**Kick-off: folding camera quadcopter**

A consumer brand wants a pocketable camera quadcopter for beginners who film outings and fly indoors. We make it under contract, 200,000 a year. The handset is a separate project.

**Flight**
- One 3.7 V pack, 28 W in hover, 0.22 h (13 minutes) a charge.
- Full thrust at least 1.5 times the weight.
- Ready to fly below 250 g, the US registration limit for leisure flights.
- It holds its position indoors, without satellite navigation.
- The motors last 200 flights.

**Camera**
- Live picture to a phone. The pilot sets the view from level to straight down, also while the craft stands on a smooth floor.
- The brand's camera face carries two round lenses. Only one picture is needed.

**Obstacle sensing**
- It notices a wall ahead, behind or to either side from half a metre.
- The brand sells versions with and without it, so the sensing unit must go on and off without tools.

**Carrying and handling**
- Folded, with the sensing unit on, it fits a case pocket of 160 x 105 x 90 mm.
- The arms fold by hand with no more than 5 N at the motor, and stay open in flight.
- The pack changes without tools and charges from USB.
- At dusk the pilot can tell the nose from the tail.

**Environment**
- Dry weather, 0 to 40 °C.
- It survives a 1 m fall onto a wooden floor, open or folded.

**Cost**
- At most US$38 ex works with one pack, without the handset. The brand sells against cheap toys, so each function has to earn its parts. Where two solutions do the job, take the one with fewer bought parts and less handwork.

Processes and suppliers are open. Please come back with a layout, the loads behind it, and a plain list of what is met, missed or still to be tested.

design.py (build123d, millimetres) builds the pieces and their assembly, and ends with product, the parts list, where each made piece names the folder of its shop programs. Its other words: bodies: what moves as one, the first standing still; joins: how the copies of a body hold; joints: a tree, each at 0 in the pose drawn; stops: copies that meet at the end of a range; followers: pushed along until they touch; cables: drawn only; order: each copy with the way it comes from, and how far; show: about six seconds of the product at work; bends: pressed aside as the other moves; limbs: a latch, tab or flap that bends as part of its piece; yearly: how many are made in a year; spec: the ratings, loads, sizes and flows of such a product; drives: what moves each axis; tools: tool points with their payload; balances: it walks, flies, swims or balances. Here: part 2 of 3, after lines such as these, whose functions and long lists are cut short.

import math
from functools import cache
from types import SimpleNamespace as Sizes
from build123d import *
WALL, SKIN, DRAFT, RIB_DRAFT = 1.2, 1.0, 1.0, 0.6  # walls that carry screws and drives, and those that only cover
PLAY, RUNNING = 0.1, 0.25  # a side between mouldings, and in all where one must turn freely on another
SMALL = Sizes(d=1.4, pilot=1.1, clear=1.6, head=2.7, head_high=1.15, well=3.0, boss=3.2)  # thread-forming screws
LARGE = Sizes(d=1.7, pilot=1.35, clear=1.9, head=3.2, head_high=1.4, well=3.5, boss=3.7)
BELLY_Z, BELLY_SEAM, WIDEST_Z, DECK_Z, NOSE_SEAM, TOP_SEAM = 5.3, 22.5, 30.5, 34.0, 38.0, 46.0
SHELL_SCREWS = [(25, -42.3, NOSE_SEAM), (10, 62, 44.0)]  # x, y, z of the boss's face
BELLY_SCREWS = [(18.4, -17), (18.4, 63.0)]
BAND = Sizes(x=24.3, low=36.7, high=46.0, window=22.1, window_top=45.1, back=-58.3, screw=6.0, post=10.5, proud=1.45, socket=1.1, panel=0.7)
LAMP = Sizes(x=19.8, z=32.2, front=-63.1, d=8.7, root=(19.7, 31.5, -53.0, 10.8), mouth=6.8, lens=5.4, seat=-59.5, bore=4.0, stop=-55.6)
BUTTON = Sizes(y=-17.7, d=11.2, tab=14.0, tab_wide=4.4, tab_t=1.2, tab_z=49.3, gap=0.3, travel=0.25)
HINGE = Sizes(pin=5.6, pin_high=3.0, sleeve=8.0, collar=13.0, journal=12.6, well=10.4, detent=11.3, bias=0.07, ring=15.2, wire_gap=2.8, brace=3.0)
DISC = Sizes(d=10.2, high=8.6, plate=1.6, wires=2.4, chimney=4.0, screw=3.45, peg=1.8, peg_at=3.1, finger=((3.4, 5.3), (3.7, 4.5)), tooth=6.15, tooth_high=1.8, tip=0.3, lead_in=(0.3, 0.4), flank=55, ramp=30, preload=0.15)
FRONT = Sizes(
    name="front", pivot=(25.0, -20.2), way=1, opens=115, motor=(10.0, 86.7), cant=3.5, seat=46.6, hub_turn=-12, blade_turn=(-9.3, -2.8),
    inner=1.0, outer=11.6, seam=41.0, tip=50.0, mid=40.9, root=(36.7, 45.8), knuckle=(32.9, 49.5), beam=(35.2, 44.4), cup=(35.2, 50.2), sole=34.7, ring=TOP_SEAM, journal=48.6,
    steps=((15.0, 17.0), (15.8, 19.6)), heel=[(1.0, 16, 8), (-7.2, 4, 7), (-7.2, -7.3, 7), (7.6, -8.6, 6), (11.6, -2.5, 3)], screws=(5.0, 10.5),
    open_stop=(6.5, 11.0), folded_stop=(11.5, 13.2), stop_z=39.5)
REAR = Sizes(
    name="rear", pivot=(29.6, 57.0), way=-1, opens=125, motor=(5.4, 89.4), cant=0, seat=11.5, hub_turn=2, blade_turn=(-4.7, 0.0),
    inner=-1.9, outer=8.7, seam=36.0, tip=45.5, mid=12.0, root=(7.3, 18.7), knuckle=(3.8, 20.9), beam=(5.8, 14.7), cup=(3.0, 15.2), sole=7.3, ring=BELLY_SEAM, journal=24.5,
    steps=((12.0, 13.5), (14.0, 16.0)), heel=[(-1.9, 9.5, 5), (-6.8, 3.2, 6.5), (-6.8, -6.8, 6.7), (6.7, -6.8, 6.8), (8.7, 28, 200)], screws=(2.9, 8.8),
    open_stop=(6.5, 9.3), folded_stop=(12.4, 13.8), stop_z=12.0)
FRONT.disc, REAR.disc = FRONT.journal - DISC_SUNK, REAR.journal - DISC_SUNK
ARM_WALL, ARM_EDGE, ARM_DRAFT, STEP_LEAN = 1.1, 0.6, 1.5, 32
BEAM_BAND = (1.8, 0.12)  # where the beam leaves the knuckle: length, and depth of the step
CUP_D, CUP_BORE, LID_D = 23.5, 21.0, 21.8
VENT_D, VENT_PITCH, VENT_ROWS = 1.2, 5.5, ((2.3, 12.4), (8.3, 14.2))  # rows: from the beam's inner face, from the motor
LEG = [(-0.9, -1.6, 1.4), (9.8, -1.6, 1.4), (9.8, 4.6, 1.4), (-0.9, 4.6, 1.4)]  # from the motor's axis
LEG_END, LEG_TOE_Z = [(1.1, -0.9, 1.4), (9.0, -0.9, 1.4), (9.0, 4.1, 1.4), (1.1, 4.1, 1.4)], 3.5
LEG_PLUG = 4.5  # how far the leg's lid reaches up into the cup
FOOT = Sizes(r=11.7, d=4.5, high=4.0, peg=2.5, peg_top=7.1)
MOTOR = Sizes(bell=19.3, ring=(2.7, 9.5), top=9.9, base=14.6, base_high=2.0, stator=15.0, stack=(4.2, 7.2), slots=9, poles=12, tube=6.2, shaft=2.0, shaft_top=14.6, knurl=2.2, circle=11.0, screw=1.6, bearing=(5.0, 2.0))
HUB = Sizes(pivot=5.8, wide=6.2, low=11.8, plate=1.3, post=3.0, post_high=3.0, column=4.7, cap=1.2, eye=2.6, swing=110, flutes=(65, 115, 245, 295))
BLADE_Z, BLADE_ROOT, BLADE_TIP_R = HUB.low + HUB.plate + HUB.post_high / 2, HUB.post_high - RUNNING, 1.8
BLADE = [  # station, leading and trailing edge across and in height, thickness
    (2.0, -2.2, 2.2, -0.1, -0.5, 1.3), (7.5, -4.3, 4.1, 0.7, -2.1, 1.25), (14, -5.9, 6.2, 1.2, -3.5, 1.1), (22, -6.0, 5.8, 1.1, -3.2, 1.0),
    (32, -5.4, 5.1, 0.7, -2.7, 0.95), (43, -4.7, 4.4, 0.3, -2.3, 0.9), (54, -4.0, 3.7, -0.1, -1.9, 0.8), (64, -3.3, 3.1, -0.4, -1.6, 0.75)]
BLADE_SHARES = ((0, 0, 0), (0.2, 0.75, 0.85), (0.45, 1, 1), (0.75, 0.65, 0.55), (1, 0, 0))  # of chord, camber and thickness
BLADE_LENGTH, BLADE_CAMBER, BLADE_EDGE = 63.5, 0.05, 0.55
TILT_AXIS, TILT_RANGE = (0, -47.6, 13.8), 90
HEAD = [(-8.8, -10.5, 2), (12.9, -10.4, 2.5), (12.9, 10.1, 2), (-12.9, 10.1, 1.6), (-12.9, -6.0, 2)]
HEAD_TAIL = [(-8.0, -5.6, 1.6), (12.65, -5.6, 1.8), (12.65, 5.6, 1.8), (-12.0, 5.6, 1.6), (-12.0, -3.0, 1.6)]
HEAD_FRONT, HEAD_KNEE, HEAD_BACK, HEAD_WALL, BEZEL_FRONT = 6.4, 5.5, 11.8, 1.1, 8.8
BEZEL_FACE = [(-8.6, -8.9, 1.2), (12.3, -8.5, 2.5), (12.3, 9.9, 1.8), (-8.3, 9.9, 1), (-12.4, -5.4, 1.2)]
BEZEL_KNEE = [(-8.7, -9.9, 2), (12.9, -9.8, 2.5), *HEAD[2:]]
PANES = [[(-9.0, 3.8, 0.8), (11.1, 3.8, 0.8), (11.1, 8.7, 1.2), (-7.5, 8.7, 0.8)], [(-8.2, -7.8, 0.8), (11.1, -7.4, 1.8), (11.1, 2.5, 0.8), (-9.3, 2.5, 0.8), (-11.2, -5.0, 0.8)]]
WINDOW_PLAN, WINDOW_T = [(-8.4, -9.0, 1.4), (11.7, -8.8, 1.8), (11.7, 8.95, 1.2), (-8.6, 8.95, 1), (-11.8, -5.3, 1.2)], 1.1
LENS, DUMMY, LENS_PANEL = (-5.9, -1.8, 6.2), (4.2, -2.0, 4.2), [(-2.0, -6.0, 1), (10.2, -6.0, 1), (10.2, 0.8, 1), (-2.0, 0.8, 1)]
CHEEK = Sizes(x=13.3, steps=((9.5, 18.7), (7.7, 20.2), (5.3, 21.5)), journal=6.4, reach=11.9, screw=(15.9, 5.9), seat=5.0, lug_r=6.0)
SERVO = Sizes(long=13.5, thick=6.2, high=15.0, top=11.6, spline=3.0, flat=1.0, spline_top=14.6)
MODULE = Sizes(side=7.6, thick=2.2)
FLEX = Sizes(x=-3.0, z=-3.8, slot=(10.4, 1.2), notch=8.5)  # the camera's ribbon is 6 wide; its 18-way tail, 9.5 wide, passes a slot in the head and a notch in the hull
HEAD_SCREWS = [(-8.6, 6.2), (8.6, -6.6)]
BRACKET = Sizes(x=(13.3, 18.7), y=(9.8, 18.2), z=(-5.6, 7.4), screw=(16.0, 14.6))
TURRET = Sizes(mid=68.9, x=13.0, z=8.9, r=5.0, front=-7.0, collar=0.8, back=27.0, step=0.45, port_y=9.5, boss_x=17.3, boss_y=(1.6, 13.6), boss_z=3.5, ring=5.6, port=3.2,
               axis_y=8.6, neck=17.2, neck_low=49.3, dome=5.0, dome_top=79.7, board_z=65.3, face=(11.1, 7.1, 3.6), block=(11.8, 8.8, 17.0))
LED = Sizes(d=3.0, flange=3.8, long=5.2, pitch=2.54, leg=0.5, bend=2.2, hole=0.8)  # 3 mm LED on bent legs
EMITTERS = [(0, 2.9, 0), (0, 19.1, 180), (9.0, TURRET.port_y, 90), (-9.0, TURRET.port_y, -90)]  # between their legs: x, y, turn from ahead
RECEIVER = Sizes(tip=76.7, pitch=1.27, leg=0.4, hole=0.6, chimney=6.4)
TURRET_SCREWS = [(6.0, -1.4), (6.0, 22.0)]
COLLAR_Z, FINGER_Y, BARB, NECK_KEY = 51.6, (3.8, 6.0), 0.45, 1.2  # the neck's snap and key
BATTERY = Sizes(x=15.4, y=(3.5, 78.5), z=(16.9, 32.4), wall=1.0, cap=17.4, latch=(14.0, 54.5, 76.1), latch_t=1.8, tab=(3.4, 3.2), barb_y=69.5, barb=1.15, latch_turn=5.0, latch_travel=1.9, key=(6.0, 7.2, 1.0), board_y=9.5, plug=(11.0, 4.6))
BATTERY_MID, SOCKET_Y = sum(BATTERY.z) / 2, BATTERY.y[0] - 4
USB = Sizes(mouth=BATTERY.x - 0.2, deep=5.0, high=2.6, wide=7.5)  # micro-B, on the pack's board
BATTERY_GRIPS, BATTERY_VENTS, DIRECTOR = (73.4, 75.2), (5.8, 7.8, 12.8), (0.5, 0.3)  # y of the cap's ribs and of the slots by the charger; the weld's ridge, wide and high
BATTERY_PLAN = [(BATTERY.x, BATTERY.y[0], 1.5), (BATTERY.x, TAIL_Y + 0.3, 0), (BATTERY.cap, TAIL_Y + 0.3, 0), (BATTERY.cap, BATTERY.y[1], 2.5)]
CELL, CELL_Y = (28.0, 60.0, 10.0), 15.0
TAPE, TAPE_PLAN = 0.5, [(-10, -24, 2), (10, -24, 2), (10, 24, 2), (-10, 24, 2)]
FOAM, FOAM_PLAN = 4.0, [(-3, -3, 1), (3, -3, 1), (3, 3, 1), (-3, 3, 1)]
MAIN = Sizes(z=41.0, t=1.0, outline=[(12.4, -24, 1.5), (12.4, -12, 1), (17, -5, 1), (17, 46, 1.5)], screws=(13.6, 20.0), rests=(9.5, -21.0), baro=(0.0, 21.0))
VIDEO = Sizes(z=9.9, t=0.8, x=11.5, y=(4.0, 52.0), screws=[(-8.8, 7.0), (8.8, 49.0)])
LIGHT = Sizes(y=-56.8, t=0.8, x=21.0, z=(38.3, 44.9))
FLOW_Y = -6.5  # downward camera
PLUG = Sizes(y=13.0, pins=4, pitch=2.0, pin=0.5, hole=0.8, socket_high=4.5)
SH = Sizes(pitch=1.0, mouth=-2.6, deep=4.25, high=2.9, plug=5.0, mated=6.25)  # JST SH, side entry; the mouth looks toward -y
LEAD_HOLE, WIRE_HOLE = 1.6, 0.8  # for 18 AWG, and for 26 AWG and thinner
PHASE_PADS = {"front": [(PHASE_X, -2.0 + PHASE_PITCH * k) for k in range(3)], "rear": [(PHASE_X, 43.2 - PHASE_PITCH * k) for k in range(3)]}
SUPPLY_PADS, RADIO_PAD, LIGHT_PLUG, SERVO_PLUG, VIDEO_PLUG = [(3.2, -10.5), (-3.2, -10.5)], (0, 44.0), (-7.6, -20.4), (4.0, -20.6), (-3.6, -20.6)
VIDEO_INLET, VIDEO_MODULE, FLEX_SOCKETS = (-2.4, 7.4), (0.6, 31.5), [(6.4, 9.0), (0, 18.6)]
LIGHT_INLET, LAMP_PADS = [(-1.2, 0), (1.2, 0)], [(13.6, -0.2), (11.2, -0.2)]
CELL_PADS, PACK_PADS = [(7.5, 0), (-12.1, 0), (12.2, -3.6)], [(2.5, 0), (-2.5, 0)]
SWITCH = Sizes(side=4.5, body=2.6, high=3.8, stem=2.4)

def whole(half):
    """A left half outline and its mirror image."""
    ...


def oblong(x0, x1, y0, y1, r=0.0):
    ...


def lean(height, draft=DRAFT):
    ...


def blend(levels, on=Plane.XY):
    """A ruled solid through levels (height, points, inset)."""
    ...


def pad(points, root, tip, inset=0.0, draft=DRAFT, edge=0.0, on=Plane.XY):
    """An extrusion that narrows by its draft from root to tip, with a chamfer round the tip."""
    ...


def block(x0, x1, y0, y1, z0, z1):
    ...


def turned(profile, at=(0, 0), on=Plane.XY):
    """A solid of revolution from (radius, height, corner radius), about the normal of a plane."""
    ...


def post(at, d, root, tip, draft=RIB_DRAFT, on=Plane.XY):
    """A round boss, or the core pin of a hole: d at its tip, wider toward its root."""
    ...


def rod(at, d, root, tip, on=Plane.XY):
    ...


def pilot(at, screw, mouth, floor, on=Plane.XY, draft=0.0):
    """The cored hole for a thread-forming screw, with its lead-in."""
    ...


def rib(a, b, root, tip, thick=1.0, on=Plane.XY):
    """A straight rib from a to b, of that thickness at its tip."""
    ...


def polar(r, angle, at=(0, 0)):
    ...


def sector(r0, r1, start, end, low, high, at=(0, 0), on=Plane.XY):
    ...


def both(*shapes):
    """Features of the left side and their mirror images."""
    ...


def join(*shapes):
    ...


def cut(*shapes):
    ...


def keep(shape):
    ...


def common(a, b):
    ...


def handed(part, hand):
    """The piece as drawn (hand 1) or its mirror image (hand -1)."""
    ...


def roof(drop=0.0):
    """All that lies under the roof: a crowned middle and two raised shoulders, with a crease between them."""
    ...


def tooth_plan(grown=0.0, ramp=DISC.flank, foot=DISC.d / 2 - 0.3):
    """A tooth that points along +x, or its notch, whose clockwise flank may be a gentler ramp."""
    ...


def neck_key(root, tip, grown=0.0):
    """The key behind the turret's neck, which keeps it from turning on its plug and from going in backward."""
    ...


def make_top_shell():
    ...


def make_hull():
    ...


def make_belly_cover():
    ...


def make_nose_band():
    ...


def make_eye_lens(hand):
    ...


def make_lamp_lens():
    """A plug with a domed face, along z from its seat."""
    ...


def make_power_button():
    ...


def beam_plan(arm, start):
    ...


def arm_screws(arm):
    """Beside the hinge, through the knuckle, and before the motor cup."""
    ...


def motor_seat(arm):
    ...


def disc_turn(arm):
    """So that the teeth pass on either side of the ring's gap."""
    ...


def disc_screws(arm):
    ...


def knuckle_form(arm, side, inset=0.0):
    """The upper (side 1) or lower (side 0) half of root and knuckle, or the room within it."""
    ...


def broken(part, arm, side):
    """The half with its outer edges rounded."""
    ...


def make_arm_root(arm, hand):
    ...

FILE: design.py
def make_arm_beam(arm, hand):
    (low, high), (rim, top), (_, second, third) = arm.beam, arm.cup, arm_screws(arm)
    r, seat, (v, u) = CUP_D / 2, motor_seat(arm), arm.motor
    with BuildPart() as beam:
        band, deep = BEAM_BAND
        join(pad(beam_plan(arm, arm.seam + 0.2 + band), low, high, edge=0.7), pad(beam_plan(arm, arm.seam + 0.2 - deep), low, high, deep, edge=0.7))
        add(turned([(0, rim), (r - 0.3, rim), (r + 0.1, rim + 0.5), (r - 0.15, top - 0.7), (r - 0.7, top), (0, top)], arm.motor))
        if arm is FRONT:  # the beam blends into the cup
            fillet([e for e in beam.edges() if abs(math.dist(tuple(e @ 0.5)[:2], arm.motor) - r) < 0.4 and (e @ 0.5).Y < u - r / 2 and low + 1 < (e @ 0.5).Z < high + 0.1], ARM_EDGE)
        cut(post(arm.motor, CUP_BORE - 0.1, top + 1, arm.seat - 1.5, 1).cut(rod((0, 0), 30, -30, 0).moved(seat)))
        cut(post(arm.motor, CUP_BORE - 0.2, rim - 1, arm.seat + 1, 1).cut(rod((0, 0), 30, -WALL, 30).moved(seat)))
        channel = pad(beam_plan(arm, arm.seam - 3), rim - 1, high - ARM_WALL, ARM_WALL - lean(low - rim + 1))
        cut(channel.cut(post(arm.motor, CUP_D - 0.2, arm.seat - WALL - 0.8 * bool(arm.cant), top)))
        join(post(second, LARGE.boss + 0.3, high - 0.5, high - 2.2), post(third, LARGE.boss, high - 0.5, low + 3.4))
        cut(rod(second, LARGE.clear, high - 3, high + 1), pilot(third, LARGE, low + 3.4, high - 0.9))
        holes = [rod(polar(MOTOR.circle / 2, a), MOTOR.screw + 0.3, -2, 1) for a in (90, 210, 330)] + [rod((0, 0), 5.4, -2, 1), pad(oblong(-2.2, 2.2, -9.8, -7.0, 1), -WALL - 0.05, 0.05, draft=0)]
        cut(*(h.moved(seat) for h in holes))
        for across, back in VENT_ROWS:
            with Locations((arm.inner + across, u - back - VENT_PITCH - 1.2 * (arm is REAR), 0)), GridLocations(0, VENT_PITCH, 1, 3):
                cut(rod((0, 0), VENT_D, high - ARM_WALL - 0.1, high + 1))
        if arm is REAR:  # peg for a propeller guard, over the foot
            at = (v, u + FOOT.r)
            add(turned([(0, FOOT.high), (FOOT.peg / 2, FOOT.high), (FOOT.peg / 2 - 0.05, FOOT.peg_top, 0.6), (0, FOOT.peg_top)], at).cut(post(arm.motor, CUP_BORE + 0.6, rim - 1, top)))
            cut(rod(at, FOOT.d + 2 * PLAY, rim - 1, FOOT.high + PLAY))
    return handed(beam.part, hand)


def leg_form(arm, inset=0.0):
    top = arm.cup[0] - WALL + 0.2
    levels = [(top + 3 * bool(inset), LEG, inset), (LEG_TOE_Z + 2 * inset, LEG_END, inset)]
    return blend(levels).moved(Pos(*arm.motor))


def cover_seats(arm):
    """Each screw's place, where its well starts, and the face that it draws against root or beam."""
    return list(zip(arm_screws(arm), (arm.root[0], arm.knuckle[0], arm.beam[0]), (arm.mid - 1, arm.beam[1] - 2.2, arm.beam[0] + 3.4)))


def make_arm_cover(arm, hand):
    low, rim, (v, u), seats = arm.beam[0], arm.cup[0], arm.motor, cover_seats(arm)
    with BuildPart() as cover:
        add(broken(knuckle_form(arm, 0).solid(), arm, 0))
        cut(knuckle_form(arm, 0, SKIN).cut(block(-20, 20, arm.seam + 0.3, 70, 0, 60)), pad(oblong(-20, 20, arm.seam, 70), arm.mid + 1, low, -0.1))
        # the strip that closes the beam, and the lid under the motor cup
        strip = pad(beam_plan(arm, arm.seam - 0.9), low - 0.02, low + ARM_WALL, ARM_WALL + PLAY, 0)
        add(strip.cut(rod(arm.motor, CUP_BORE - 2, 0, 60)))
        add(turned([(0, rim - WALL), (LID_D / 2 - 0.4, rim - WALL), (LID_D / 2, rim - WALL + 0.4), (LID_D / 2, rim), (0, rim)], arm.motor))
        ring = turned([(CUP_BORE / 2 - 1.3, rim - 0.3), (CUP_BORE / 2 - 0.1, rim - 0.3), (CUP_BORE / 2 - 0.15, rim + 0.9), (CUP_BORE / 2 - 1.25, rim + 0.9)], arm.motor)
        if arm is FRONT:
            # a knock on the leg goes through two ribs and a deep ring, open toward the wires, into the cup
            r, top = CUP_BORE / 2, rim + LEG_PLUG
            plug = turned([(r - 1.05, rim - 0.3), (r + 0.02, rim - 0.3), (r - 0.06, top - 0.3), (r - 0.3, top), (r - 1, top)], arm.motor).cut(sector(5, 15, 205, 285, rim - 1, top + 1, arm.motor))
            ribs = [common(rib((v - r, u + at), (v + r, u + at), rim - 0.3, top - 0.8), rod(arm.motor, CUP_BORE - 1, 0, 60)) for at in (LEG[0][1] + 0.4, LEG[2][1] - 0.4)]
            join(plug, *ribs, leg_form(arm), pad(LEG_END, LEG_TOE_Z + 0.5, 0, 0.55, edge=0.3).moved(Pos(*arm.motor)))
            cut(leg_form(arm, SKIN))
        else:
            riser = turned([(CUP_BORE / 2 - 1.25, rim - 0.3), (LID_D / 2 - 0.05, rim - 0.3), (LID_D / 2 - 0.1, low + 0.5), (CUP_BORE / 2 - 1.2, low + 0.5)], arm.motor)
            join(ring, common(riser, pad(beam_plan(arm, arm.seam), 0, 60, ARM_WALL + PLAY, 0)))
            add(turned([(0, 0), (FOOT.d / 2 - 0.4, 0), (FOOT.d / 2 - 0.1, 0.3), (FOOT.d / 2, rim), (FOOT.d / 2 - 0.02, FOOT.high), (0, FOOT.high)], (v, u + FOOT.r)))
        # screw wells and the sleeve for the hinge pin
        join(*(post(at, LARGE.well + 1.9, start + 0.5, face) for at, start, face in seats))
        cut(*(post(at, LARGE.well, start - 1, face - 1) for at, start, face in seats), *(rod(at, LARGE.clear, face - 2, face + 1) for at, _, face in seats))
        r, sole, top = HINGE.pin / 2 + PLAY, arm.sole, arm.sole + HINGE.pin_high
        add(rod((0, 0), HINGE.sleeve, sole, top))
        cut(turned([(0, sole - 0.1), (r + 0.3, sole - 0.1), (r, sole + 0.2), (r, top + 0.1), (0, top + 0.1)]))
    return handed(cover.part, hand)


def disc_cone(top):
    """What the disc's plate and fingers are turned to: widest under the teeth."""
    r, under = DISC.d / 2, DISC.high - DISC.tooth_high
    return turned([(0, 0), (r - 0.3, 0), (r - 0.08, 0.25), (r, under), (r, top), (0, top)])


def make_hinge_disc():
    """A plate with two upright spring fingers; z = 0 is its underside. The motor's wires rise through its chimney, past the screws' heads, and leave over the fingers."""
    levels = [(z, oblong(inner, DISC.d, -wide / 2, wide / 2), 0) for z, (inner, wide) in zip((DISC.plate, DISC.high), DISC.finger)]
    hole, rim = DISC.wires / 2, 2 * DISC.plate
    # each tooth leans back at its top, so that the ring bends the finger in as it goes on
    plan, (back, rise) = tooth_plan(), DISC.lead_in
    less = lean(DISC.tooth_high - rise, RIB_DRAFT)
    tooth = [(DISC.high - DISC.tooth_high, plan, 0), (DISC.high - rise, plan, less), (DISC.high, [(x - back, *rest) for x, *rest in plan], less)]
    with BuildPart() as disc:
        join(rod((0, 0), DISC.d + 1, 0, DISC.plate), rod((0, 0), DISC.chimney, 0, rim))
        with PolarLocations(0, 2):
            add(blend(levels))
        keep(disc_cone(DISC.high))
        with PolarLocations(0, 2):
            add(blend(tooth))
            add(turned([(0, -0.9), (DISC.peg / 2 - 0.2, -0.9), (DISC.peg / 2, -0.7), (DISC.peg / 2, 0.1), (0, 0.1)], (DISC.peg_at, 0)))
            cut(rod((0, DISC.screw), SMALL.clear, -1, rim))
        cut(turned([(0, -1), (hole, -1), (hole, rim - 0.3), (hole + 0.3, rim + 0.1), (0, rim + 0.1)]))
    return disc.part


def make_motor_stator():
    (low, high), (bore, wide) = MOTOR.stack, MOTOR.bearing
    with BuildPart() as stator:
        join(rod((0, 0), MOTOR.base, 0, MOTOR.base_high), rod((0, 0), MOTOR.tube, 0, high + 0.6), rod((0, 0), MOTOR.tube + 1.4, low, high))
        with PolarLocations(0, MOTOR.slots):
            add(block(3, MOTOR.stator / 2 - 0.3, -0.6, 0.6, low, high).fuse(sector(MOTOR.stator / 2 - 0.55, MOTOR.stator / 2, -15, 15, low, high)))
        cut(rod((0, 0), bore, -1, 0.6 + wide), rod((0, 0), bore, high + 0.6 - wide, 10), rod((0, 0), bore - 0.8, 0, 10))
        cut(*(rod(polar(MOTOR.circle / 2, a), MOTOR.screw, -1, MOTOR.base_high + 0.1) for a in (90, 210, 330)))
    return stator.part


def make_motor_winding():
    low, high = MOTOR.stack
    with BuildPart() as winding:
        with PolarLocations(0, MOTOR.slots):
            add(pad(oblong(-1.35, 1.35, low - 1, high + 1, 1), 4.0, 6.7, draft=0, on=Plane.YZ).cut(block(3, 8, -0.6, 0.6, low, high)))
        add(turned(oblong(3.7, 4.4, low - 0.9, low - 0.2)))
    return winding.part


def make_motor_bearing():
    with BuildPart() as bearing:
        add(turned(oblong(MOTOR.shaft / 2 + 0.01, MOTOR.bearing[0] / 2, 0, MOTOR.bearing[1])))
    return bearing.part


def make_motor_rotor():
    r, top, shaft = MOTOR.bell / 2 - 0.6, MOTOR.top, MOTOR.shaft / 2
    with BuildPart() as rotor:
        add(turned([(0, -0.6), (shaft, -0.6), (shaft, 0.15), (1.7, 0.15), (1.7, 0.55), (shaft, 0.55), (shaft, 7.85), (1.8, 7.85), (2.4, top - 1.1), (r, top - 1.1), (r, top), (2.2, top), (2.0, top + 0.4), (shaft, top + 0.4), (shaft, MOTOR.shaft_top - 0.3), (shaft - 0.3, MOTOR.shaft_top), (0, MOTOR.shaft_top)]))
        with PolarLocations(0, 12):  # straight knurl, which cuts into the hub
            add(pad([(shaft - 0.1, -0.2), (MOTOR.knurl / 2, 0), (shaft - 0.1, 0.2)], top + 1, MOTOR.shaft_top - 0.8, draft=0))
        with PolarLocations(0, 5, 18):
            cut(pad([(3.2, -0.9, 0.6), (7.0, -3.7, 0.9), (8.3, 0, 4), (7.0, 3.7, 0.9), (3.2, 0.9, 0.6)], top - 2, top + 1, draft=0))
    return rotor.part


def make_motor_ring():
    r, low = MOTOR.bell / 2, MOTOR.ring[0]
    with BuildPart() as ring:
        add(turned([(r - 0.6, low), (r, low), (r, MOTOR.top - 0.35), (r - 0.35, MOTOR.top), (r - 0.6, MOTOR.top)]))
        with PolarLocations(0, MOTOR.poles):
            add(sector(MOTOR.stator / 2 + 0.25, r - 0.5, -12, 12, MOTOR.stack[0] - 0.3, MOTOR.stack[1] + 0.3))
    return ring.part


HUB_PLAN = oblong(-HUB.pivot - HUB.wide / 2, HUB.pivot + HUB.wide / 2, -HUB.wide / 2, HUB.wide / 2, HUB.wide / 2)
HUB_FACE = HUB.low + HUB.plate + HUB.post_high


def make_hub():
    plate = HUB.low + HUB.plate
    with BuildPart() as hub:
        add(pad(HUB_PLAN, plate, HUB.low, draft=0, edge=0.3))
        join(rod((0, 0), HUB.column, plate - 0.5, HUB_FACE), rod((0, 0), HUB.column - 0.5, MOTOR.top + 0.4, plate - 0.5))
        cut(*(rod(polar(HUB.column / 2 + 0.35, a), 1.1, plate, HUB_FACE + 1) for a in HUB.flutes))
        with GridLocations(2 * HUB.pivot, 0, 2, 1):
            add(turned([(0, plate - 0.5), (HUB.post / 2, plate - 0.5), (HUB.post / 2, HUB_FACE - 0.2), (HUB.post / 2 - 0.2, HUB_FACE), (0, HUB_FACE)]))
            cut(pilot((0, 0), SMALL, HUB_FACE, HUB.low - 0.1))
        r, low = MOTOR.shaft / 2 - 0.025, MOTOR.top + 0.3
        cut(turned([(0, low), (r + 0.35, low), (r, low + 0.4), (r, MOTOR.shaft_top + 0.1), (0, MOTOR.shaft_top + 0.1)]), rod((0, 0), HUB.eye, MOTOR.shaft_top, HUB_FACE + 1))
    return hub.part


def make_hub_cap():
    with BuildPart() as cap:
        add(pad(HUB_PLAN, 0, HUB.cap, draft=0, edge=0.25))
        with Locations((0, 0, HUB.cap)):
            Hole(HUB.eye / 2)
            with GridLocations(2 * HUB.pivot, 0, 2, 1):
                CounterSinkHole(SMALL.clear / 2 - 0.05, 1.35, counter_sink_angle=90)
    return cap.part


def camber_line(station):
    """Five points across the blade, from the leading to the trailing edge, and the thickness at each."""
    s, lead, trail, high, low, thick = station
    return [(Vector(lead + (trail - lead) * f, s, high + (low - high) * f + BLADE_CAMBER * (trail - lead) * rise), BLADE_EDGE + (thick - BLADE_EDGE) * full) for f, rise, full in BLADE_SHARES]


def make_blade(hand):
    """About its pivot, pointing along +y. Hand 1 is blade A, which turns anticlockwise."""
    sections, r = [], HUB.wide / 2
    for station in BLADE:
        upper, lower = ([p + Vector(0, 0, way * t / 2) for p, t in camber_line(station)] for way in (1, -1))
        curves = [Edge.make_spline(p, parameters=[share[0] for share in BLADE_SHARES]) for p in (upper, lower[::-1])]
        sections.append(Wire([curves[0], Edge.make_line(upper[-1], lower[-1]), curves[1], Edge.make_line(lower[0], upper[0])]))
    with BuildPart() as blade:
        add(Solid.make_loft(sections))
        lead, trail = BLADE[-1][1:3]
        keep(pad([(-20, 0), (20, 0), (trail + 0.1, BLADE_LENGTH, BLADE_TIP_R), (lead - 0.1, BLADE_LENGTH, BLADE_TIP_R)], -8, 8, draft=0))
        add(rod((0, 0), 2 * r - 0.1, -BLADE_ROOT / 2, BLADE_ROOT / 2))
        add(pad([(-r, 0), (r, 0), (r, 6.2, r - 0.1), (-r, 6.2, r - 0.1)], -1.0, 0.75, draft=0))
        cut(rod((0, 0), HUB.post + RUNNING, -2, 2))
    return handed(blade.part, hand)


# ---- Camera. Heights on Plane.XZ run toward the nose
def head_form(side, inset=0.0):
    """The front (side 1) or rear (side -1) half of the camera's head, or the room within it."""
    start = (-side * bool(inset), HEAD, inset - lean(bool(inset)))
    if side > 0:
        return blend([start, (HEAD_FRONT - inset, HEAD, inset + lean(HEAD_FRONT - inset))], Plane.XZ)
    return blend([start, (-HEAD_KNEE + inset * 0.35, HEAD, inset + lean(HEAD_KNEE)), (-HEAD_BACK + inset, HEAD_TAIL, inset)], Plane.XZ)


def journal_bore():
    return rod((0, 0), CHEEK.journal + RUNNING, -14, 14, Plane.YZ)


def make_camera_front():
    floor, half, (x, z, d) = HEAD_FRONT - HEAD_WALL, MODULE.side / 2 + PLAY, LENS
    with BuildPart() as front:
        add(head_form(1))
        cut(head_form(1, HEAD_WALL), journal_bore())
        # bosses, the module's fence and the ribs that press the servo home
        join(*(post(at, SMALL.boss, floor + 0.5, 0, on=Plane.XZ) for at in HEAD_SCREWS))
        join(*(rib((x - 2, z + s * (half + 0.5)), (x + 2, z + s * (half + 0.5)), floor + 0.5, floor - 1.6, on=Plane.XZ) for s in (1, -1)))
        join(*(rib((at, -2.5), (at, 2.5), floor + 0.5, SERVO.thick / 2 + 0.05, on=Plane.XZ) for at in (0.5, 9.5)))
        cut(rod((x, z), d + 2 * PLAY, floor - 0.1, HEAD_FRONT + 1, Plane.XZ), *(pilot(at, SMALL, 0, 4.8, Plane.XZ) for at in HEAD_SCREWS))
    return front.part


def make_camera_rear():
    floor, inside, half = -HEAD_BACK + HEAD_WALL, head_form(-1, HEAD_WALL / 2), SERVO.thick / 2 + 0.05
    with BuildPart() as rear:
        add(head_form(-1))
        cut(head_form(-1, HEAD_WALL), journal_bore())
        fittings = [post(at, SMALL.well + 1.9, -HEAD_BACK, 0, on=Plane.XZ) for at in HEAD_SCREWS]
        fittings += [rib((x, z), (x * 1.3, z * 1.8), -HEAD_BACK, -0.3, SMALL.well + 1.5, Plane.XZ) for x, z in HEAD_SCREWS]
        fittings += [rib((at, s * (half + 0.15)), (at, s * 11), -HEAD_BACK, -1, on=Plane.XZ) for at, s in ((-1.5, 1), (4.0, 1), (3.6, -1))]
        fittings += [rib((SERVO.top - SERVO.high - 0.7, -2), (SERVO.top - SERVO.high - 0.7, 2), -HEAD_BACK, -4, on=Plane.XZ)]
        join(*(common(f, inside) for f in fittings))
        join(*both(pad(oblong(12.4, 15, -CHEEK.lug_r - 0.9, -CHEEK.lug_r + 1.5), 0, -1.4, draft=0, on=Plane.XZ).cut(block(0, 12.6, -5, 5, -20, 0))))
        cut(*(post(at, SMALL.well, -HEAD_BACK - 1, -1.1, on=Plane.XZ) for at in HEAD_SCREWS), *(rod(at, SMALL.clear, -2, 1, Plane.XZ) for at in HEAD_SCREWS))
        # the window for the servo's plug, and the slot for the ribbon
        wide, high = FLEX.slot
        cut(pad(oblong(-10.6, -5.0, -1.4, 2.2, 0.4), -HEAD_BACK - 1, floor + 0.3, draft=0, on=Plane.XZ))
        cut(pad(oblong(FLEX.x - wide / 2, FLEX.x + wide / 2, FLEX.z - high / 2, FLEX.z + high / 2, 0.3), -HEAD_BACK - 1, floor + 1.2, draft=0, on=Plane.XZ))
    return rear.part


def make_camera_bezel():
    with BuildPart() as bezel:
        add(blend([(HEAD_FRONT, HEAD, 0), (HEAD_FRONT + 1.3, BEZEL_KNEE, 0.05), (BEZEL_FRONT, BEZEL_FACE, 0)], Plane.XZ))
        cut(pad(WINDOW_PLAN, HEAD_FRONT - 1, HEAD_FRONT + WINDOW_T + 0.05, -PLAY, 0, on=Plane.XZ), *(pad(pane, BEZEL_FRONT + 0.1, HEAD_FRONT, -0.1, 8, on=Plane.XZ) for pane in PANES))
    return bezel.part


def make_camera_window():
    face = HEAD_FRONT + WINDOW_T
    with BuildPart() as window:
        add(pad(WINDOW_PLAN, HEAD_FRONT, face, draft=0, on=Plane.XZ))
        cut(pad(LENS_PANEL, face - 0.1, face + 1, draft=0, on=Plane.XZ), rod(LENS, LENS[2] + 2 * PLAY, 0, 10, Plane.XZ))
        r = DUMMY[2] / 2
        cut(turned([(0, 0), (r + 0.03, 0), (r + 0.03, face - 0.5), (r + 0.5, face), (0, face)], DUMMY, Plane.XZ))
    return window.part


def make_dummy_lens():
    """The second lens in the camera's face is an ornament."""
    r = DUMMY[2] / 2
    with BuildPart() as lens:
        add(turned([(0, 0), (r, 0), (r, 0.9), (r - 0.5, 0.9), (r - 0.6, 0.8), (0.8, 1.25, 2), (0, 1.25)]))
    return lens.part


def make_camera_module():
    """Along z from the face of its body."""
    half, r = MODULE.side / 2, LENS[2] / 2
    with BuildPart() as module:
        add(block(-half, half, -half, half, -MODULE.thick, 0))
        add(turned([(0, 0), (r, 0), (r, 1.2), (r - 0.5, 1.2), (r - 0.5, 1.0), (0, 1.0)]))
    return module.part


def make_camera_lens():
    r = LENS[2] / 2
    with BuildPart() as lens:
        add(turned([(0, 1.0), (r - 0.5, 1.0), (r - 0.5, 1.2), (r, 1.2), (r, 2.2), (r - 0.4, 2.2), (r - 0.9, 1.9), (1.6, 1.9), (1.5, 1.7), (0.7, 2.1, 1.5), (0, 2.1)]))
    return lens.part


def make_flow_camera():
    """Along z from the face of its body."""
    half, r = MODULE.side / 2, LENS[2] / 2
    with BuildPart() as camera:
        add(block(-half, half, -half, half, -MODULE.thick, 0))
        add(turned([(0, 0), (r, 0), (r, 2.2), (r - 0.6, 2.2), (1.2, 1.6), (0, 1.6)]))
    return camera.part


def make_servo_case():
    half = SERVO.thick / 2
    with BuildPart() as case:
        add(pad(oblong(-half, SERVO.long - half, -half, half, 0.5), SERVO.top - SERVO.high, SERVO.top, draft=0, on=Plane.YZ))
        cut(rod((0, 0), SERVO.spline + 0.06, SERVO.top - 3, SERVO.top + 1, Plane.YZ))
    return case.part


def spline_form(grown, start, end):
    return rod((0, 0), SERVO.spline + 2 * grown, start, end, Plane.YZ).cut(block(SERVO.top + 0.2, 30, -5, 5, SERVO.flat + grown, 5))


def make_servo_output():
    with BuildPart() as output:
        add(spline_form(0, SERVO.top - 2.95, SERVO.spline_top))
    return output.part


def cheek_form(inset=0.0):
    (r0, x0), (r1, x1), (r2, x2) = ((r - inset, x - inset) for r, x in CHEEK.steps)
    start, edge = CHEEK.x - bool(inset), 0.35 * (not inset)
    return turned([(0, start), (r0, start), (r0 - 0.12, x0, 2 * edge), (r1, x0), (r1 - 0.1, x1, edge), (r2, x1), (r2 - 0.1, x2, edge), (0, x2)], on=Plane.YZ)


def cheek_notch():
    x, z = CHEEK.screw
    return pad(oblong(0, 11, z - 1.65, z + 1.65), CHEEK.x - 1, x + 1.55, -0.08, on=Plane.YZ)


def make_cheek(hand):
    """The left cheek (hand 1) takes the servo's output; the right one is a plain journal."""
    (x, z), inside, r = CHEEK.screw, cheek_form(0.5), CHEEK.journal / 2
    ceiling = CHEEK.steps[2][1] - 0.6
    with BuildPart() as cheek:
        add(cheek_form())
        cut(cheek_form(1.1))
        # journal, screw seat, the notch for the bracket and the ribs that end the tilt
        add(turned([(0, ceiling), (r + 0.08, ceiling), (r, CHEEK.reach + 0.3), (r - 0.3, CHEEK.reach), (0, CHEEK.reach)], on=Plane.YZ))
        add(common(pad(oblong(-10, -CHEEK.seat + 1.1, z - 2.4, 10), ceiling, CHEEK.x, -0.13, on=Plane.YZ), inside))
        add(common(rib((-0.75, -4.4), (-0.75, -9), ceiling, CHEEK.x, on=Plane.YZ), inside))
        add(common(rib((4.4, 2.15), (9, 2.15), ceiling, CHEEK.x, on=Plane.YZ), inside))
        cut(cheek_notch())
        cut(post((x, z), SMALL.well - 0.1, 11, CHEEK.seat, on=Plane.XZ), rod((x, z), SMALL.clear, CHEEK.seat + 1, 3, Plane.XZ))
        cut(post((0, 0), SERVO.spline - hand, CHEEK.reach - 1, ceiling - 0.6, on=Plane.YZ))
        if hand > 0:
            cut(spline_form(0.03, CHEEK.reach - 0.05, SERVO.spline_top + 0.2))
    return handed(cheek.part, hand)

def make_camera_bracket():
    (x0, x1), (y0, y1), (low, top), (x, z) = BRACKET.x, BRACKET.y, BRACKET.z, CHEEK.screw
    plan = [(x0, y0, 0.5), (x1, y0, 0.5), (x1, y1, 3), (-x1, y1, 3), (-x1, y0, 0.5), (-x0, y0, 0.5), (-x0, y1 - 1.6, 1), (x0, y1 - 1.6, 1)]
    with BuildPart() as bracket:
        add(blend([(low, plan, lean(z - low, RIB_DRAFT)), (z, plan, 0), (top, plan, 0.02)]))
        cut(pad([(y1 - 4, low - 0.01), (y1 + 1, low - 0.01), (y1 + 1, low + 4.5)], -20, 20, draft=0, on=Plane.YZ))
        tongue = oblong(x - 1.45, x + 1.45, -CHEEK.seat + 1.1, y0 + 0.8)
        join(*both(blend([(z - 1.5, tongue, 0.03), (z, tongue, 0), (top, tongue, 0.03)])))
        cut(*both(pad(oblong(x0 + 1.25, x1 - 1.25, y0 + 1.3, y1 - 1.5, 1.4), low - 1, top - WALL, -0.1, 0.5), rod(BRACKET.screw, SMALL.clear, top - 2, top + 1), pilot((x, z), SMALL, CHEEK.seat - 1.1, -1.0, Plane.XZ)))
    return bracket.part


# ---- Turret
def rounded_section(x, z, r):
    """A rounded oblong whose sides lean in from the parting."""
    return whole([(x - lean(z), -z, r), (x, 0), (x - lean(z), z, r)])


@cache
def turret_form(inset=0.0):
    """The turret's head about its parting, or the room within it."""
    t, section = TURRET, rounded_section(TURRET.x, TURRET.z, TURRET.r)
    edge = 0.7 * (not inset)
    rows = [(t.front - 0.2, edge + 0.2 * bool(edge)), (t.front + 0.7, 0), (t.collar - 0.5, 0), (t.collar + 0.5, t.step), (t.back - 1.8 - inset * 0.4, t.step), (t.back + 0.2 - inset, t.step + 2 - inset * 0.6)]
    barrel = blend([(-y, section, inset + less) for y, less in rows[not edge:]], Plane.XZ)
    ends = oblong(-20, 20, t.front + inset * 0.85, t.back - inset)
    head = common(barrel, blend([(-10, ends, lean(10)), (0, ends, 0), (10, ends, lean(10))]))
    plan = whole([(t.boss_x - 3.2, t.boss_y[0], 1.5), (t.boss_x, t.boss_y[0] + 3, 2.5), (t.boss_x, t.boss_y[1], 0.6)])
    high, edge = t.boss_z - inset, 0.5 * (not inset) + 0.01
    bosses = blend([(-high, plan, inset + edge + 0.06), (-high + edge, plan, inset + 0.06), (0, plan, inset), (high - edge, plan, inset + 0.06), (high, plan, inset + edge + 0.06)] if not inset else [(-high, plan, inset + 0.05), (0, plan, inset), (high, plan, inset + 0.05)])
    return head.fuse(bosses)


def turret_ports():
    """The emitters' ports in both sides, the back and the wall behind the face, and the opening for the face."""
    t = TURRET
    return rod((t.port_y, 0), t.port, -20, 20, Plane.YZ), rod((0, 0), t.port, -t.front - 2, -t.back - 1, Plane.XZ), pad(rounded_section(*t.face), -t.front + 1, -t.front - 1.6, draft=0, on=Plane.XZ)


def turret_half(side):
    t = TURRET
    with BuildPart() as half:
        join(turret_form(), rod((t.port_y, 0), t.ring, -t.boss_x - 0.5, t.boss_x + 0.5, Plane.YZ), rod((0, 0), t.ring, -t.back + 1, -t.back - 0.5, Plane.XZ))
        cut(turret_form(WALL), block(-30, 30, -30, 40, 0, -side * 20))
        back = t.front + 2.95  # the wall behind the face
        add(common(rib((-t.x, back), (t.x, back), side * 10, 0), turret_form(WALL / 2)))
        cut(*turret_ports())
    return half.part


def make_turret_top():
    t = TURRET
    board, inside = t.board_z + 0.8 - t.mid, turret_form(WALL / 2)
    with BuildPart() as top:
        add(turret_half(1))
        x, y = TURRET_SCREWS[0]
        web = rib((x, y), (x, y - 2.6), t.z, 0, SMALL.boss - 0.6)
        join(*(common(boss, inside) for boss in both(web, *(post(at, SMALL.boss, t.z, board) for at in TURRET_SCREWS))))
        cut(*both(*(pilot(at, SMALL, board, board + 4.6) for at in TURRET_SCREWS)))
        axis, foot, ceiling, r = (0, t.axis_y), board + 0.2, t.z - t.step - WALL, LED.flange / 2 + 0.15
        add(post(axis, RECEIVER.chimney, ceiling + 0.5, foot))
        cut(turned([(0, foot - 0.1), (r + 0.5, foot - 0.1), (r + 0.1, foot + 0.4), (r, ceiling), (t.dome / 2 + 0.03, ceiling), (t.dome / 2 + 0.03, t.z + 1), (0, t.z + 1)], axis))
    return top.part


def make_turret_base():
    t = TURRET
    board, low, axis, r = t.board_z - t.mid, t.neck_low - t.mid, (0, t.axis_y), t.neck / 2
    x, y0, y1 = t.block
    collar, seat = COLLAR_Z - t.mid - 0.05, roof(-0.05).moved(Pos(0, 0, -t.mid))
    with BuildPart() as base:
        add(turret_half(-1))
        neck = turned([(0, -5), (r + 0.13, -5), (r - 0.03, low + 0.5), (r - 0.4, low), (0, low)], axis)
        feet = both(pad(oblong(r - 0.7, x, y0, y1, 0.5), -4, collar).cut(seat))
        join(*(s.cut(turret_form(WALL / 2)) for s in (neck, *feet, neck_key(t.mid - 5, COLLAR_Z + 0.5).moved(Pos(0, 0, -t.mid)))))
        cut(post(axis, t.neck - 2.2, low - 1, -t.z + t.step - 0.02).cut(turret_form(0.02)))
        # snap fingers, screw wells and the way for the plug
        a, b = FINGER_Y
        out = math.sqrt(r ** 2 - (t.axis_y - (a + b) / 2) ** 2)
        crest = r + PLAY + BARB  # 45 degrees out and 30 in, so that the turret pulls off by hand
        barb = turned([(r - 0.5, collar + 0.6), (crest, collar - BARB), (crest, collar - BARB - 0.2), (r - 0.4, low), (r - 0.5, low)], axis)
        join(*both(common(barb, block(0, 12, a, b, -20, 0))))
        cut(*both(*(pad(oblong(out - 3.4, out + 2.5, y - 0.5, y + 0.5), low - 1, -t.z + 0.3, -0.06, RIB_DRAFT) for y in (a - 0.5, b + 0.5))))
        join(*(common(well, turret_form(WALL / 2)) for well in both(*(post(at, SMALL.well + 1.9, -t.z, board) for at in TURRET_SCREWS))))
        cut(*both(*(post(at, SMALL.well, -t.z - 1, board - 1.1) for at in TURRET_SCREWS), *(rod(at, SMALL.clear, board - 2, board + 1) for at in TURRET_SCREWS)))
        long = PLUG.pins * PLUG.pitch / 2 + 0.3
        cut(block(-long, long, PLUG.y - 1.3, PLUG.y + 1.3, -t.z - 1, -t.z + 2.5))
    return base.part


def make_turret_face():
    t, back = TURRET, -TURRET.front - 2.3
    section, face = rounded_section(*t.face), -t.front - 0.5
    with BuildPart() as plate:
        join(pad(section, back, back + 1.05, -0.4, 0, on=Plane.XZ), pad(section, back + 0.5, face + 0.3, PLAY, 0, on=Plane.XZ))
        cut(pad(section, face - 0.05, face + 1, 0.95, 0, on=Plane.XZ))
        add(rod((0, 0), t.ring, face - 0.5, face + 0.9, Plane.XZ))
        cut(rod((0, 0), t.port - 0.2, face - 0.2, face + 2, Plane.XZ))
    return plate.part


def make_turret_dome():
    """Along z from the turret's ceiling."""
    r, top = TURRET.dome / 2, TURRET.dome_top - TURRET.mid - TURRET.z + TURRET.step + WALL
    with BuildPart() as dome:
        add(turned([(r - 1, 0), (r - 0.2, 0), (r, 0.2), (r, top, r - 0.05), (0, top), (0, top - 1), (r - 1, top - 1, r - 1.05)]))
    return dome.part


def battery_ports(side):
    """The notch for the plug, and the port through which the pack is charged once it is out of the craft."""
    b, front, (wide, high) = BATTERY, BATTERY.y[0], BATTERY.plug
    return block(-wide / 2 - PLAY, wide / 2 + PLAY, front - 1, front + 2, BATTERY_MID - high / 2 - PLAY, BATTERY_MID + high / 2 + PLAY), pad(oblong(b.x - 2, b.x + 1, b.board_y - 3.3, b.board_y + 0.3), BATTERY_MID - side, BATTERY_MID + side * 4.1)


def battery_half(side):
    b, plan, face = BATTERY, whole(BATTERY_PLAN), BATTERY.z[side > 0]
    with BuildPart() as half:
        add(pad(plan, BATTERY_MID, face, edge=0.5))
        cut(pad(plan, BATTERY_MID - side, face - side * b.wall, b.wall - lean(1)))
        join(*both(*(rib((6.5, y), (9.5, y), face - side * 0.5, BATTERY_MID + side * 5.2) for y in (b.board_y - 0.62, b.board_y + 1.42))))  # slots for the board
        join(*both(*(pad(oblong(b.cap - 0.6, b.cap + 0.5, y - 0.45, y + 0.45, 0.3), BATTERY_MID, face - side * 1.5, draft=RIB_DRAFT) for y in BATTERY_GRIPS)))
        if side < 0:  # the energy director, which the weld sinks into the lid's rim
            wide, high = DIRECTOR
            ridge = lambda way: blend([(BATTERY_MID - 0.1, plan, b.wall / 2 + way * wide * 0.6), (BATTERY_MID + high, plan, b.wall / 2 + way * 0.05)])
            add(ridge(-1).cut(ridge(1)))
        cut(*battery_ports(side), *(pad(oblong(-5, 5, y - 0.5, y + 0.5, 0.5), face + side, face - side * 1.5, draft=0) for y in BATTERY_VENTS))
    return half.part


def make_battery_base():
    b = BATTERY
    with BuildPart() as base:
        add(battery_half(-1))
        front, y = b.y[0], b.y[1] - 3.2
        tongues = [((8.5, front + 0.6), (8.5, front + 3.2), (8.5, front + 1.25), (8.5, front + 3.0)), ((b.cap - 2.9, y), (b.cap - 0.6, y), (b.cap - 2.8, y), (b.cap - 1.25, y))]
        for a, c, e, f in tongues:
            join(*both(rib(a, c, b.z[0] + 0.7, BATTERY_MID - 0.1), rib(e, f, BATTERY_MID - 0.5, BATTERY_MID + 1.2, 1.05)))
        # the key that keeps the pack from going in upside down, and the rib that ends the latch's travel short of the cell
        x0, x1, high = b.key
        add(pad(oblong(x0, x1, front + 2, front + 10), b.z[0] + 0.3, b.z[0] - high, edge=0.2))
        add(rib((-2, b.latch[2] - 0.25), (2, b.latch[2] - 0.25), b.z[0] + 0.5, b.z[1] - b.latch_t - b.latch_travel))
    return base.part


def make_battery_lid():
    b, top, (wide, root, end), (long, proud) = BATTERY, BATTERY.z[1], BATTERY.latch, BATTERY.tab
    with BuildPart() as lid:
        add(battery_half(1))
        # the latch's tongue, and the beam across the lid that it springs from: some 5 N on the tab free it
        join(block(-wide / 2, wide / 2, root - 1, end, top - b.latch_t, top - 0.5), block(0.7 - b.x, b.x - 0.7, root - 4, root, top - b.latch_t, top - 0.7))
        cut(block(-wide / 2 - 1, wide / 2 + 1, root, end + 1, top - b.latch_t - 0.1, top + 1).cut(block(-wide / 2, wide / 2, 0, end, 0, 40)))
        barb = [(b.barb_y - 3.4, top - 0.2), (b.barb_y, top - 0.2), (b.barb_y, top + b.barb), (b.barb_y - 0.7, top + b.barb), (b.barb_y - 3.4, top)]
        join(pad(barb, -wide / 2, wide / 2, draft=0, on=Plane.YZ), pad(oblong(-wide / 2, wide / 2, end - long, end), top - 0.2, top + proud, edge=0.3))
        cut(pad(oblong(1.1 - wide / 2, wide / 2 - 1.1, end - long + 1.1, end - 1.1), top - b.latch_t - 0.1, top + proud - 1.4))
        with Locations((0, end - long / 2, 0)), GridLocations(2.4, 0, 5, 1):
            cut(pad(oblong(-0.5, 0.5, -long, long), top + proud + 0.1, top + proud - 0.35, draft=20))
    return lid.part


def make_cell():
    with BuildPart() as cell:
        add(pad(oblong(-CELL[0] / 2, CELL[0] / 2, 0, CELL[2], 2.5), 0, -CELL[1], draft=0, on=Plane.XZ))
    return cell.part


def make_cell_tape():
    with BuildPart() as tape:
        add(pad(TAPE_PLAN, 0, TAPE, draft=0))
    return tape.part


BLADE_CONTACTS = both(block(2.2, 2.8, -0.3, 4.5, -1.5, 1.5))


def make_battery_socket():
    (wide, high), y = BATTERY.plug, SOCKET_Y - BATTERY.y[0]
    with BuildPart() as socket:
        join(block(-wide / 2, wide / 2, -7, -0.3, -high / 2, high / 2), block(-wide / 2 - 3.55, wide / 2 + 3.55, y - 0.65, y + 0.65, -high / 2 - 1.2, high / 2 + 1.25), *BLADE_CONTACTS)
    return socket.part


def make_usb_socket():
    """Flat on the front of the pack's board; its mouth looks out of the port."""
    back, half = USB.mouth - USB.deep, USB.wide / 2
    with BuildPart() as socket:
        add(block(back, USB.mouth, -USB.high, 0, -half, half))
        cut(block(back + 0.6, USB.mouth + 1, 0.35 - USB.high, -0.4, 0.3 - half, half - 0.3))
        add(block(back + 0.5, USB.mouth - 1, -1.2, -0.6, -1.9, 1.9))
    return socket.part


def make_battery_plug():
    wide, high = BATTERY.plug
    with BuildPart() as plug:
        add(block(-wide / 2, wide / 2, 0.1, BATTERY.board_y - BATTERY.y[0], -high / 2, high / 2))
        cut(*both(block(2.18, 2.82, 0, 4.8, -1.6, 1.6)))
    return plug.part


PLUG_PINS = [((k - (PLUG.pins - 1) / 2) * PLUG.pitch, 0) for k in range(PLUG.pins)]
EMITTER_LEGS = [[polar(s * LED.pitch / 2, turn, (x, y)) for s in (1, -1)] for x, y, turn in EMITTERS]
RECEIVER_LEGS = [(k * RECEIVER.pitch, TURRET.axis_y) for k in (-1, 0, 1)]
mirrored = lambda places: [(s * p[0], *p[1:]) for p in places for s in (1, -1)]
holes = lambda places, d: [(*at, d) for at in places]
PLUG_HOLES, LIGHT_HALF = holes([(x, y + PLUG.y) for x, y in PLUG_PINS], PLUG.hole), (LIGHT.z[1] - LIGHT.z[0]) / 2
BOARDS = {
    "main": Sizes(outline=whole(MAIN.outline), t=MAIN.t, screws=holes(mirrored([MAIN.screws]), 2.0),
                  holes=PLUG_HOLES + holes(SUPPLY_PADS, LEAD_HOLE) + holes([RADIO_PAD, *mirrored(PHASE_PADS["front"] + PHASE_PADS["rear"])], WIRE_HOLE)),
    "video": Sizes(outline=oblong(-VIDEO.x, VIDEO.x, *VIDEO.y, 1.5), t=VIDEO.t, screws=holes(VIDEO.screws, 1.7), holes=[]),
    "light": Sizes(outline=oblong(-LIGHT.x, LIGHT.x, -LIGHT_HALF, LIGHT_HALF, 1), t=LIGHT.t, screws=holes(mirrored([(BAND.screw, 0)]), 1.7), holes=holes(LIGHT_INLET + mirrored(LAMP_PADS), WIRE_HOLE)),
    "turret": Sizes(outline=oblong(-10.3, 10.3, -3.4, 24.6, 1.5), t=0.8, screws=holes(mirrored(TURRET_SCREWS), 1.7), holes=PLUG_HOLES + holes(sum(EMITTER_LEGS, []), LED.hole) + holes(RECEIVER_LEGS, RECEIVER.hole)),
    "battery": Sizes(outline=oblong(-13.9, 13.9, -6.5, 6.5, 1), t=0.8, screws=[], holes=holes(PACK_PADS, LEAD_HOLE))}


def make_board(kind):
    plan = BOARDS[kind]
    with BuildPart() as board:
        add(pad(plan.outline, 0, plan.t, draft=0))
        for x, y, d in plan.screws + plan.holes:
            with Locations((x, y, plan.t)):
                Hole(d / 2)
    return board.part


def plug_body(low, high):
    return block(-PLUG.pins * PLUG.pitch / 2, PLUG.pins * PLUG.pitch / 2, -1, 1, low, high)


def plug_pins(low, high):
    return [rod(at, PLUG.pin, low, high) for at in PLUG_PINS]


def make_turret_plug():
    drop = MAIN.z + MAIN.t + PLUG.socket_high - TURRET.board_z
    with BuildPart() as plug:
        join(plug_body(drop + 0.2, 0), *plug_pins(drop - 3, 0.8))
    return plug.part


def make_turret_socket():
    with BuildPart() as socket:
        join(plug_body(0, PLUG.socket_high), *plug_pins(-MAIN.t - 0.6, 0.5))
        cut(*plug_pins(1.2, PLUG.socket_high + 1))
    return socket.part


def make_detector():
    """A 3 mm infrared receiver that looks up, on a black spacer."""
    tip = RECEIVER.tip - TURRET.board_z - 0.8
    shoulder, r, leg = tip - LED.long + 1, LED.d / 2, RECEIVER.leg / 2
    with BuildPart() as detector:
        add(turned([(0, 0), (LED.flange / 2, 0), (LED.flange / 2, shoulder), (r, shoulder), (r, tip, r - 0.05), (0, tip)]))
        join(*(block(x - leg, x + leg, -leg, leg, -1.6, 0.1) for x, _ in RECEIVER_LEGS))
    return detector.part


def make_emitter():
    """A 3 mm LED that looks toward -y; its legs are bent down into the board."""
    eye, base, r, leg = TURRET.mid - TURRET.board_z - 0.8, LED.bend, LED.d / 2, LED.leg / 2
    bent = [(-leg, -1.6), (leg, -1.6), (leg, eye + leg, 1), (-base - 0.1, eye + leg), (-base - 0.1, eye - leg), (-leg, eye - leg, 0.5)]
    with BuildPart() as emitter:
        add(turned([(0, base), (LED.flange / 2, base), (LED.flange / 2, base + 1), (r, base + 1), (r, base + LED.long, r - 0.05), (0, base + LED.long)], (0, eye), Plane.XZ))
        join(*both(pad(bent, LED.pitch / 2 - leg, LED.pitch / 2 + leg, draft=0, on=Plane.YZ)))
    return emitter.part


def plug_nose(pins):
    half, end = pins * SH.pitch / 2 + 0.5, SH.mouth + SH.deep - SH.mated
    return block(-half, half, end, end + SH.plug, 0.4, SH.high - 0.4)


def make_lead_socket(pins):
    half = pins * SH.pitch / 2 + 1
    with BuildPart() as socket:
        add(block(-half, half, SH.mouth, SH.mouth + SH.deep, 0, SH.high))
        cut(plug_nose(pins))
    return socket.part


def make_lead_plug(pins):
    half = pins * SH.pitch / 2 + 0.5
    with BuildPart() as plug:
        join(plug_nose(pins), block(-half, half, SH.mouth + SH.deep - SH.mated, SH.mouth, 0.1, SH.high))
    return plug.part


def make_lamp():
    with BuildPart() as lamp:
        add(turned([(0, 0), (1.9, 0), (1.9, 1), (1.5, 1), (1.5, 5.2, 1.45), (0, 5.2)]))
        join(*both(block(1.0, 1.5, -0.25, 0.25, -4, 0.1)))
    return lamp.part


def make_switch():
    half = SWITCH.side / 2
    with BuildPart() as switch:
        add(block(-half, half, -half, half, 0, SWITCH.body))
        cut(rod((0, 0), SWITCH.stem + 0.2, 1.2, 5))
    return switch.part


def make_switch_stem():
    with BuildPart() as stem:
        add(rod((0, 0), SWITCH.stem, 1.2 + BUTTON.travel, SWITCH.high))
    return stem.part


def make_barometer_foam():
    with BuildPart() as foam:
        add(pad(FOAM_PLAN, 0, FOAM, draft=0))
    return foam.part


def make_screw(kind, length, pointed=True):
    """A cross-recessed pan head screw."""
    r, head, top = kind.d / 2, kind.head / 2, kind.head_high
    tip = [(0.15, -length), (r, 0.8 * kind.d - length)] if pointed else [(r - 0.2, -length), (r, 0.2 - length)]
    with BuildPart() as screw:
        add(turned([(0, -length), *tip, (r, 0), (head, 0), (head, top * 0.6), (head - top * 0.4, top), (0, top)]))
        cut(block(-head / 2, head / 2, -0.17, 0.17, top / 2, 2), block(-0.17, 0.17, -head / 2, head / 2, top / 2, 2))
    return screw.part


def make_blade_screw():
    """Countersunk; z = 0 is the top of its head."""
    r = SMALL.d / 2
    with BuildPart() as screw:
        add(turned([(0, -5), (0.15, -5), (r, -3.9), (r, -0.55), (1.25, 0), (0, 0)]))
        cut(block(-0.7, 0.7, -0.16, 0.16, -0.45, 1), block(-0.16, 0.16, -0.7, 0.7, -0.45, 1))
    return screw.part


# ---- Where the copies stand
def arm_at(arm, side):
    hand = side * arm.way
    frame = Pos(side * arm.pivot[0], arm.pivot[1]) * Rot(0, 0, 0 if arm.way > 0 else 180)
    seat = frame * Pos(hand * arm.motor[0], arm.motor[1], arm.seat) * Rot(arm.cant, 0, 0)
    hub = seat * Rot(0, 0, hand * arm.hub_turn)
    pivots = [hub * Pos(hand * s * HUB.pivot, 0, 0) for s in (1, -1)]
    return Sizes(
        arm=arm, side=side, hand=hand, name=f"{arm.name} {'left' if side > 0 else 'right'}", frame=frame, seat=seat, hub=hub, pivots=pivots,
        blades=[p * Pos(0, 0, BLADE_Z) * Rot(0, 0, 180 + hand * (turn - arm.hub_turn)) for p, turn in zip(pivots, arm.blade_turn)],
        disc=frame * Pos(0, 0, arm.disc) * Rot(0, 0, hand * disc_turn(arm)),
        at=lambda v, u, z: (frame * Pos(hand * v, u, z)).position)


ARMS = [arm_at(arm, side) for arm in (FRONT, REAR) for side in (1, -1)]
UP, FORWARD, BACKWARD = Rot(180, 0, 0), Rot(-90, 0, 0), Rot(90, 0, 0)  # the way that a screw's tip points
CAMERA, TURRET_AT, BOARD_TOP = Pos(TILT_AXIS), Pos(0, 0, TURRET.mid), MAIN.z + MAIN.t
FRONT_MODULE = CAMERA * Pos(LENS[0], HEAD_WALL - HEAD_FRONT, LENS[1]) * Rot(90, 0, 0)
FLOW_MODULE = Pos(0, FLOW_Y, BELLY_Z + SKIN + 1.2) * Rot(180, 0, 0)
LIGHT_AT = Pos(0, LIGHT.y + LIGHT.t, sum(LIGHT.z) / 2) * Rot(90, 0, 0)
VIDEO_SOCKETS, SERVO_SOCKET = [Pos(*VIDEO_INLET, VIDEO.z + VIDEO.t), Pos(*VIDEO_PLUG, MAIN.z) * Rot(0, 180, 0)], Pos(*SERVO_PLUG, MAIN.z) * Rot(0, 180, 0)


def arm_screw_places(a):
    return [Pos(a.at(*at, face - 1)) * UP for at, _, face in cover_seats(a.arm)]


if __name__ == "__main__":
    stator, winding, bearing, rotor, ring = make_motor_stator(), make_motor_winding(), make_motor_bearing(), make_motor_rotor(), make_motor_ring()
    disc, hub, cap, blade_a, blade_b, blade_screw = make_hinge_disc(), make_hub(), make_hub_cap(), make_blade(1), make_blade(-1), make_blade_screw()
    lamp, lamp_lens, emitter = make_lamp(), make_lamp_lens(), make_emitter()
    video_socket, video_plug = make_lead_socket(4), make_lead_plug(4)
    short, small, large, long = make_screw(SMALL, 4), make_screw(SMALL, 5), make_screw(LARGE, 5), make_screw(LARGE, 7)
    motor_screw = make_screw(Sizes(d=MOTOR.screw, head=3.2, head_high=1.3), 3, False)
    assembly = Compound(children=[
        Pos() * make_hull(),  # Hull-1
        Pos() * make_top_shell(),  # Top shell-1
        Pos() * make_belly_cover(),  # Belly cover-1
        *[Pos(x, y, z - WALL) * UP * large for x, y, z in mirrored(SHELL_SCREWS)],  # Shell screw
        *[Pos(x, y, BELLY_SEAM - WALL) * UP * large for x, y in mirrored(BELLY_SCREWS)],  # Belly screw
        Pos() * make_nose_band(),  # Nose band-1
        Pos() * make_eye_lens(1),  # Left eye lens-1
        Pos() * make_eye_lens(-1),  # Right eye lens-1
        LIGHT_AT * make_board("light"),  # Light board-1
        *[Pos(s * BAND.screw, LIGHT.y + LIGHT.t, sum(LIGHT.z) / 2) * FORWARD * short for s in (1, -1)],  # Board screw
        *[Pos(s * LAMP.x, LAMP.stop, LAMP.z) * Rot(90, 0, 0) * lamp for s in (1, -1)],  # Lamp
        *[Pos(s * LAMP.x, LAMP.seat, LAMP.z) * Rot(90, 0, 0) * lamp_lens for s in (1, -1)],  # Lamp lens
        Pos() * make_power_button(),  # Power button-1
        Pos(0, BUTTON.y - BUTTON.tab, BUTTON.tab_z) * UP * short,  # Board screw-3
        Pos(0, 0, MAIN.z) * make_board("main"),  # Main board-1
        *[Pos(x, y, BOARD_TOP) * large for x, y in mirrored([MAIN.screws])],  # Main board screw
        Pos(0, BUTTON.y, BOARD_TOP) * make_switch(),  # Power switch-1
        Pos(0, BUTTON.y, BOARD_TOP) * make_switch_stem(),  # Switch stem-1
        Pos(0, PLUG.y, BOARD_TOP) * make_turret_socket(),  # Turret socket-1
        Pos(*MAIN.baro, BOARD_TOP) * make_barometer_foam(),  # Barometer foam-1
        Pos(0, 0, VIDEO.z) * make_board("video"),  # Video board-1
        *[Pos(*at, VIDEO.z + VIDEO.t) * short for at in VIDEO.screws],  # Board screw
        *[place * video_socket for place in VIDEO_SOCKETS],  # Video socket
        *[place * video_plug for place in VIDEO_SOCKETS],  # Video plug
        SERVO_SOCKET * make_lead_socket(3),  # Servo socket-1
        SERVO_SOCKET * make_lead_plug(3),  # Servo plug-1
        Pos(0, BATTERY.y[0], BATTERY_MID) * make_battery_socket(),  # Battery socket-1
        ARMS[0].frame * make_arm_root(FRONT, 1),  # Front left root-1
        ARMS[0].frame * make_arm_beam(FRONT, 1),  # Front left beam-1
        ARMS[0].frame * make_arm_cover(FRONT, 1),  # Front left cover-1
        ARMS[1].frame * make_arm_root(FRONT, -1),  # Front right root-1
        ARMS[1].frame * make_arm_beam(FRONT, -1),  # Front right beam-1
        ARMS[1].frame * make_arm_cover(FRONT, -1),  # Front right cover-1
        ARMS[2].frame * make_arm_root(REAR, -1),  # Rear left root-1
        ARMS[2].frame * make_arm_beam(REAR, -1),  # Rear left beam-1
        ARMS[2].frame * make_arm_cover(REAR, -1),  # Rear left cover-1
        ARMS[3].frame * make_arm_root(REAR, 1),  # Rear right root-1
        ARMS[3].frame * make_arm_beam(REAR, 1),  # Rear right beam-1
        ARMS[3].frame * make_arm_cover(REAR, 1),  # Rear right cover-1
        *[place * large for a in ARMS for place in arm_screw_places(a)[::2]],  # Arm screw
        *[arm_screw_places(a)[1] * long for a in ARMS],  # Knuckle screw
        *[a.disc * disc for a in ARMS],  # Hinge disc
        *[Pos(a.at(*at, a.arm.disc + DISC.plate)) * small for a in ARMS for at in disc_screws(a.arm)],  # Disc screw
        *[a.seat * stator for a in ARMS],  # Motor stator
        *[a.seat * winding for a in ARMS],  # Motor winding
        *[a.seat * Pos(0, 0, z) * bearing for a in ARMS for z in (0.6, MOTOR.stack[1] + 0.6 - MOTOR.bearing[1])],  # Motor bearing
        *[a.hub * rotor for a in ARMS],  # Motor rotor
        *[a.hub * ring for a in ARMS],  # Motor ring
        *[a.seat * Pos(*polar(MOTOR.circle / 2, turn), -WALL) * UP * motor_screw for a in ARMS for turn in (90, 210, 330)],  # Motor screw
        *[a.hub * hub for a in ARMS],  # Hub
        *[a.hub * Pos(0, 0, HUB_FACE) * cap for a in ARMS],  # Hub cap
        *[place * blade_a for a in ARMS if a.hand < 0 for place in a.blades],  # Blade A
        *[place * blade_b for a in ARMS if a.hand > 0 for place in a.blades],  # Blade B
        *[pivot * Pos(0, 0, HUB_FACE + HUB.cap - 0.1) * blade_screw for a in ARMS for pivot in a.pivots],  # Blade screw
        CAMERA * make_camera_bracket(),  # Camera bracket-1
        CAMERA * make_cheek(1),  # Left cheek-1
        CAMERA * make_cheek(-1),  # Right cheek-1
        CAMERA * make_camera_front(),  # Camera front-1
        CAMERA * make_camera_rear(),  # Camera rear-1
        CAMERA * make_camera_bezel(),  # Camera bezel-1
        CAMERA * make_camera_window(),  # Camera window-1
        CAMERA * Pos(DUMMY[0], -HEAD_FRONT, DUMMY[1]) * Rot(90, 0, 0) * make_dummy_lens(),  # Dummy lens-1
        FRONT_MODULE * make_camera_module(),  # Camera module-1
        FRONT_MODULE * make_camera_lens(),  # Camera lens-1
        FLOW_MODULE * make_flow_camera(),  # Flow camera-1
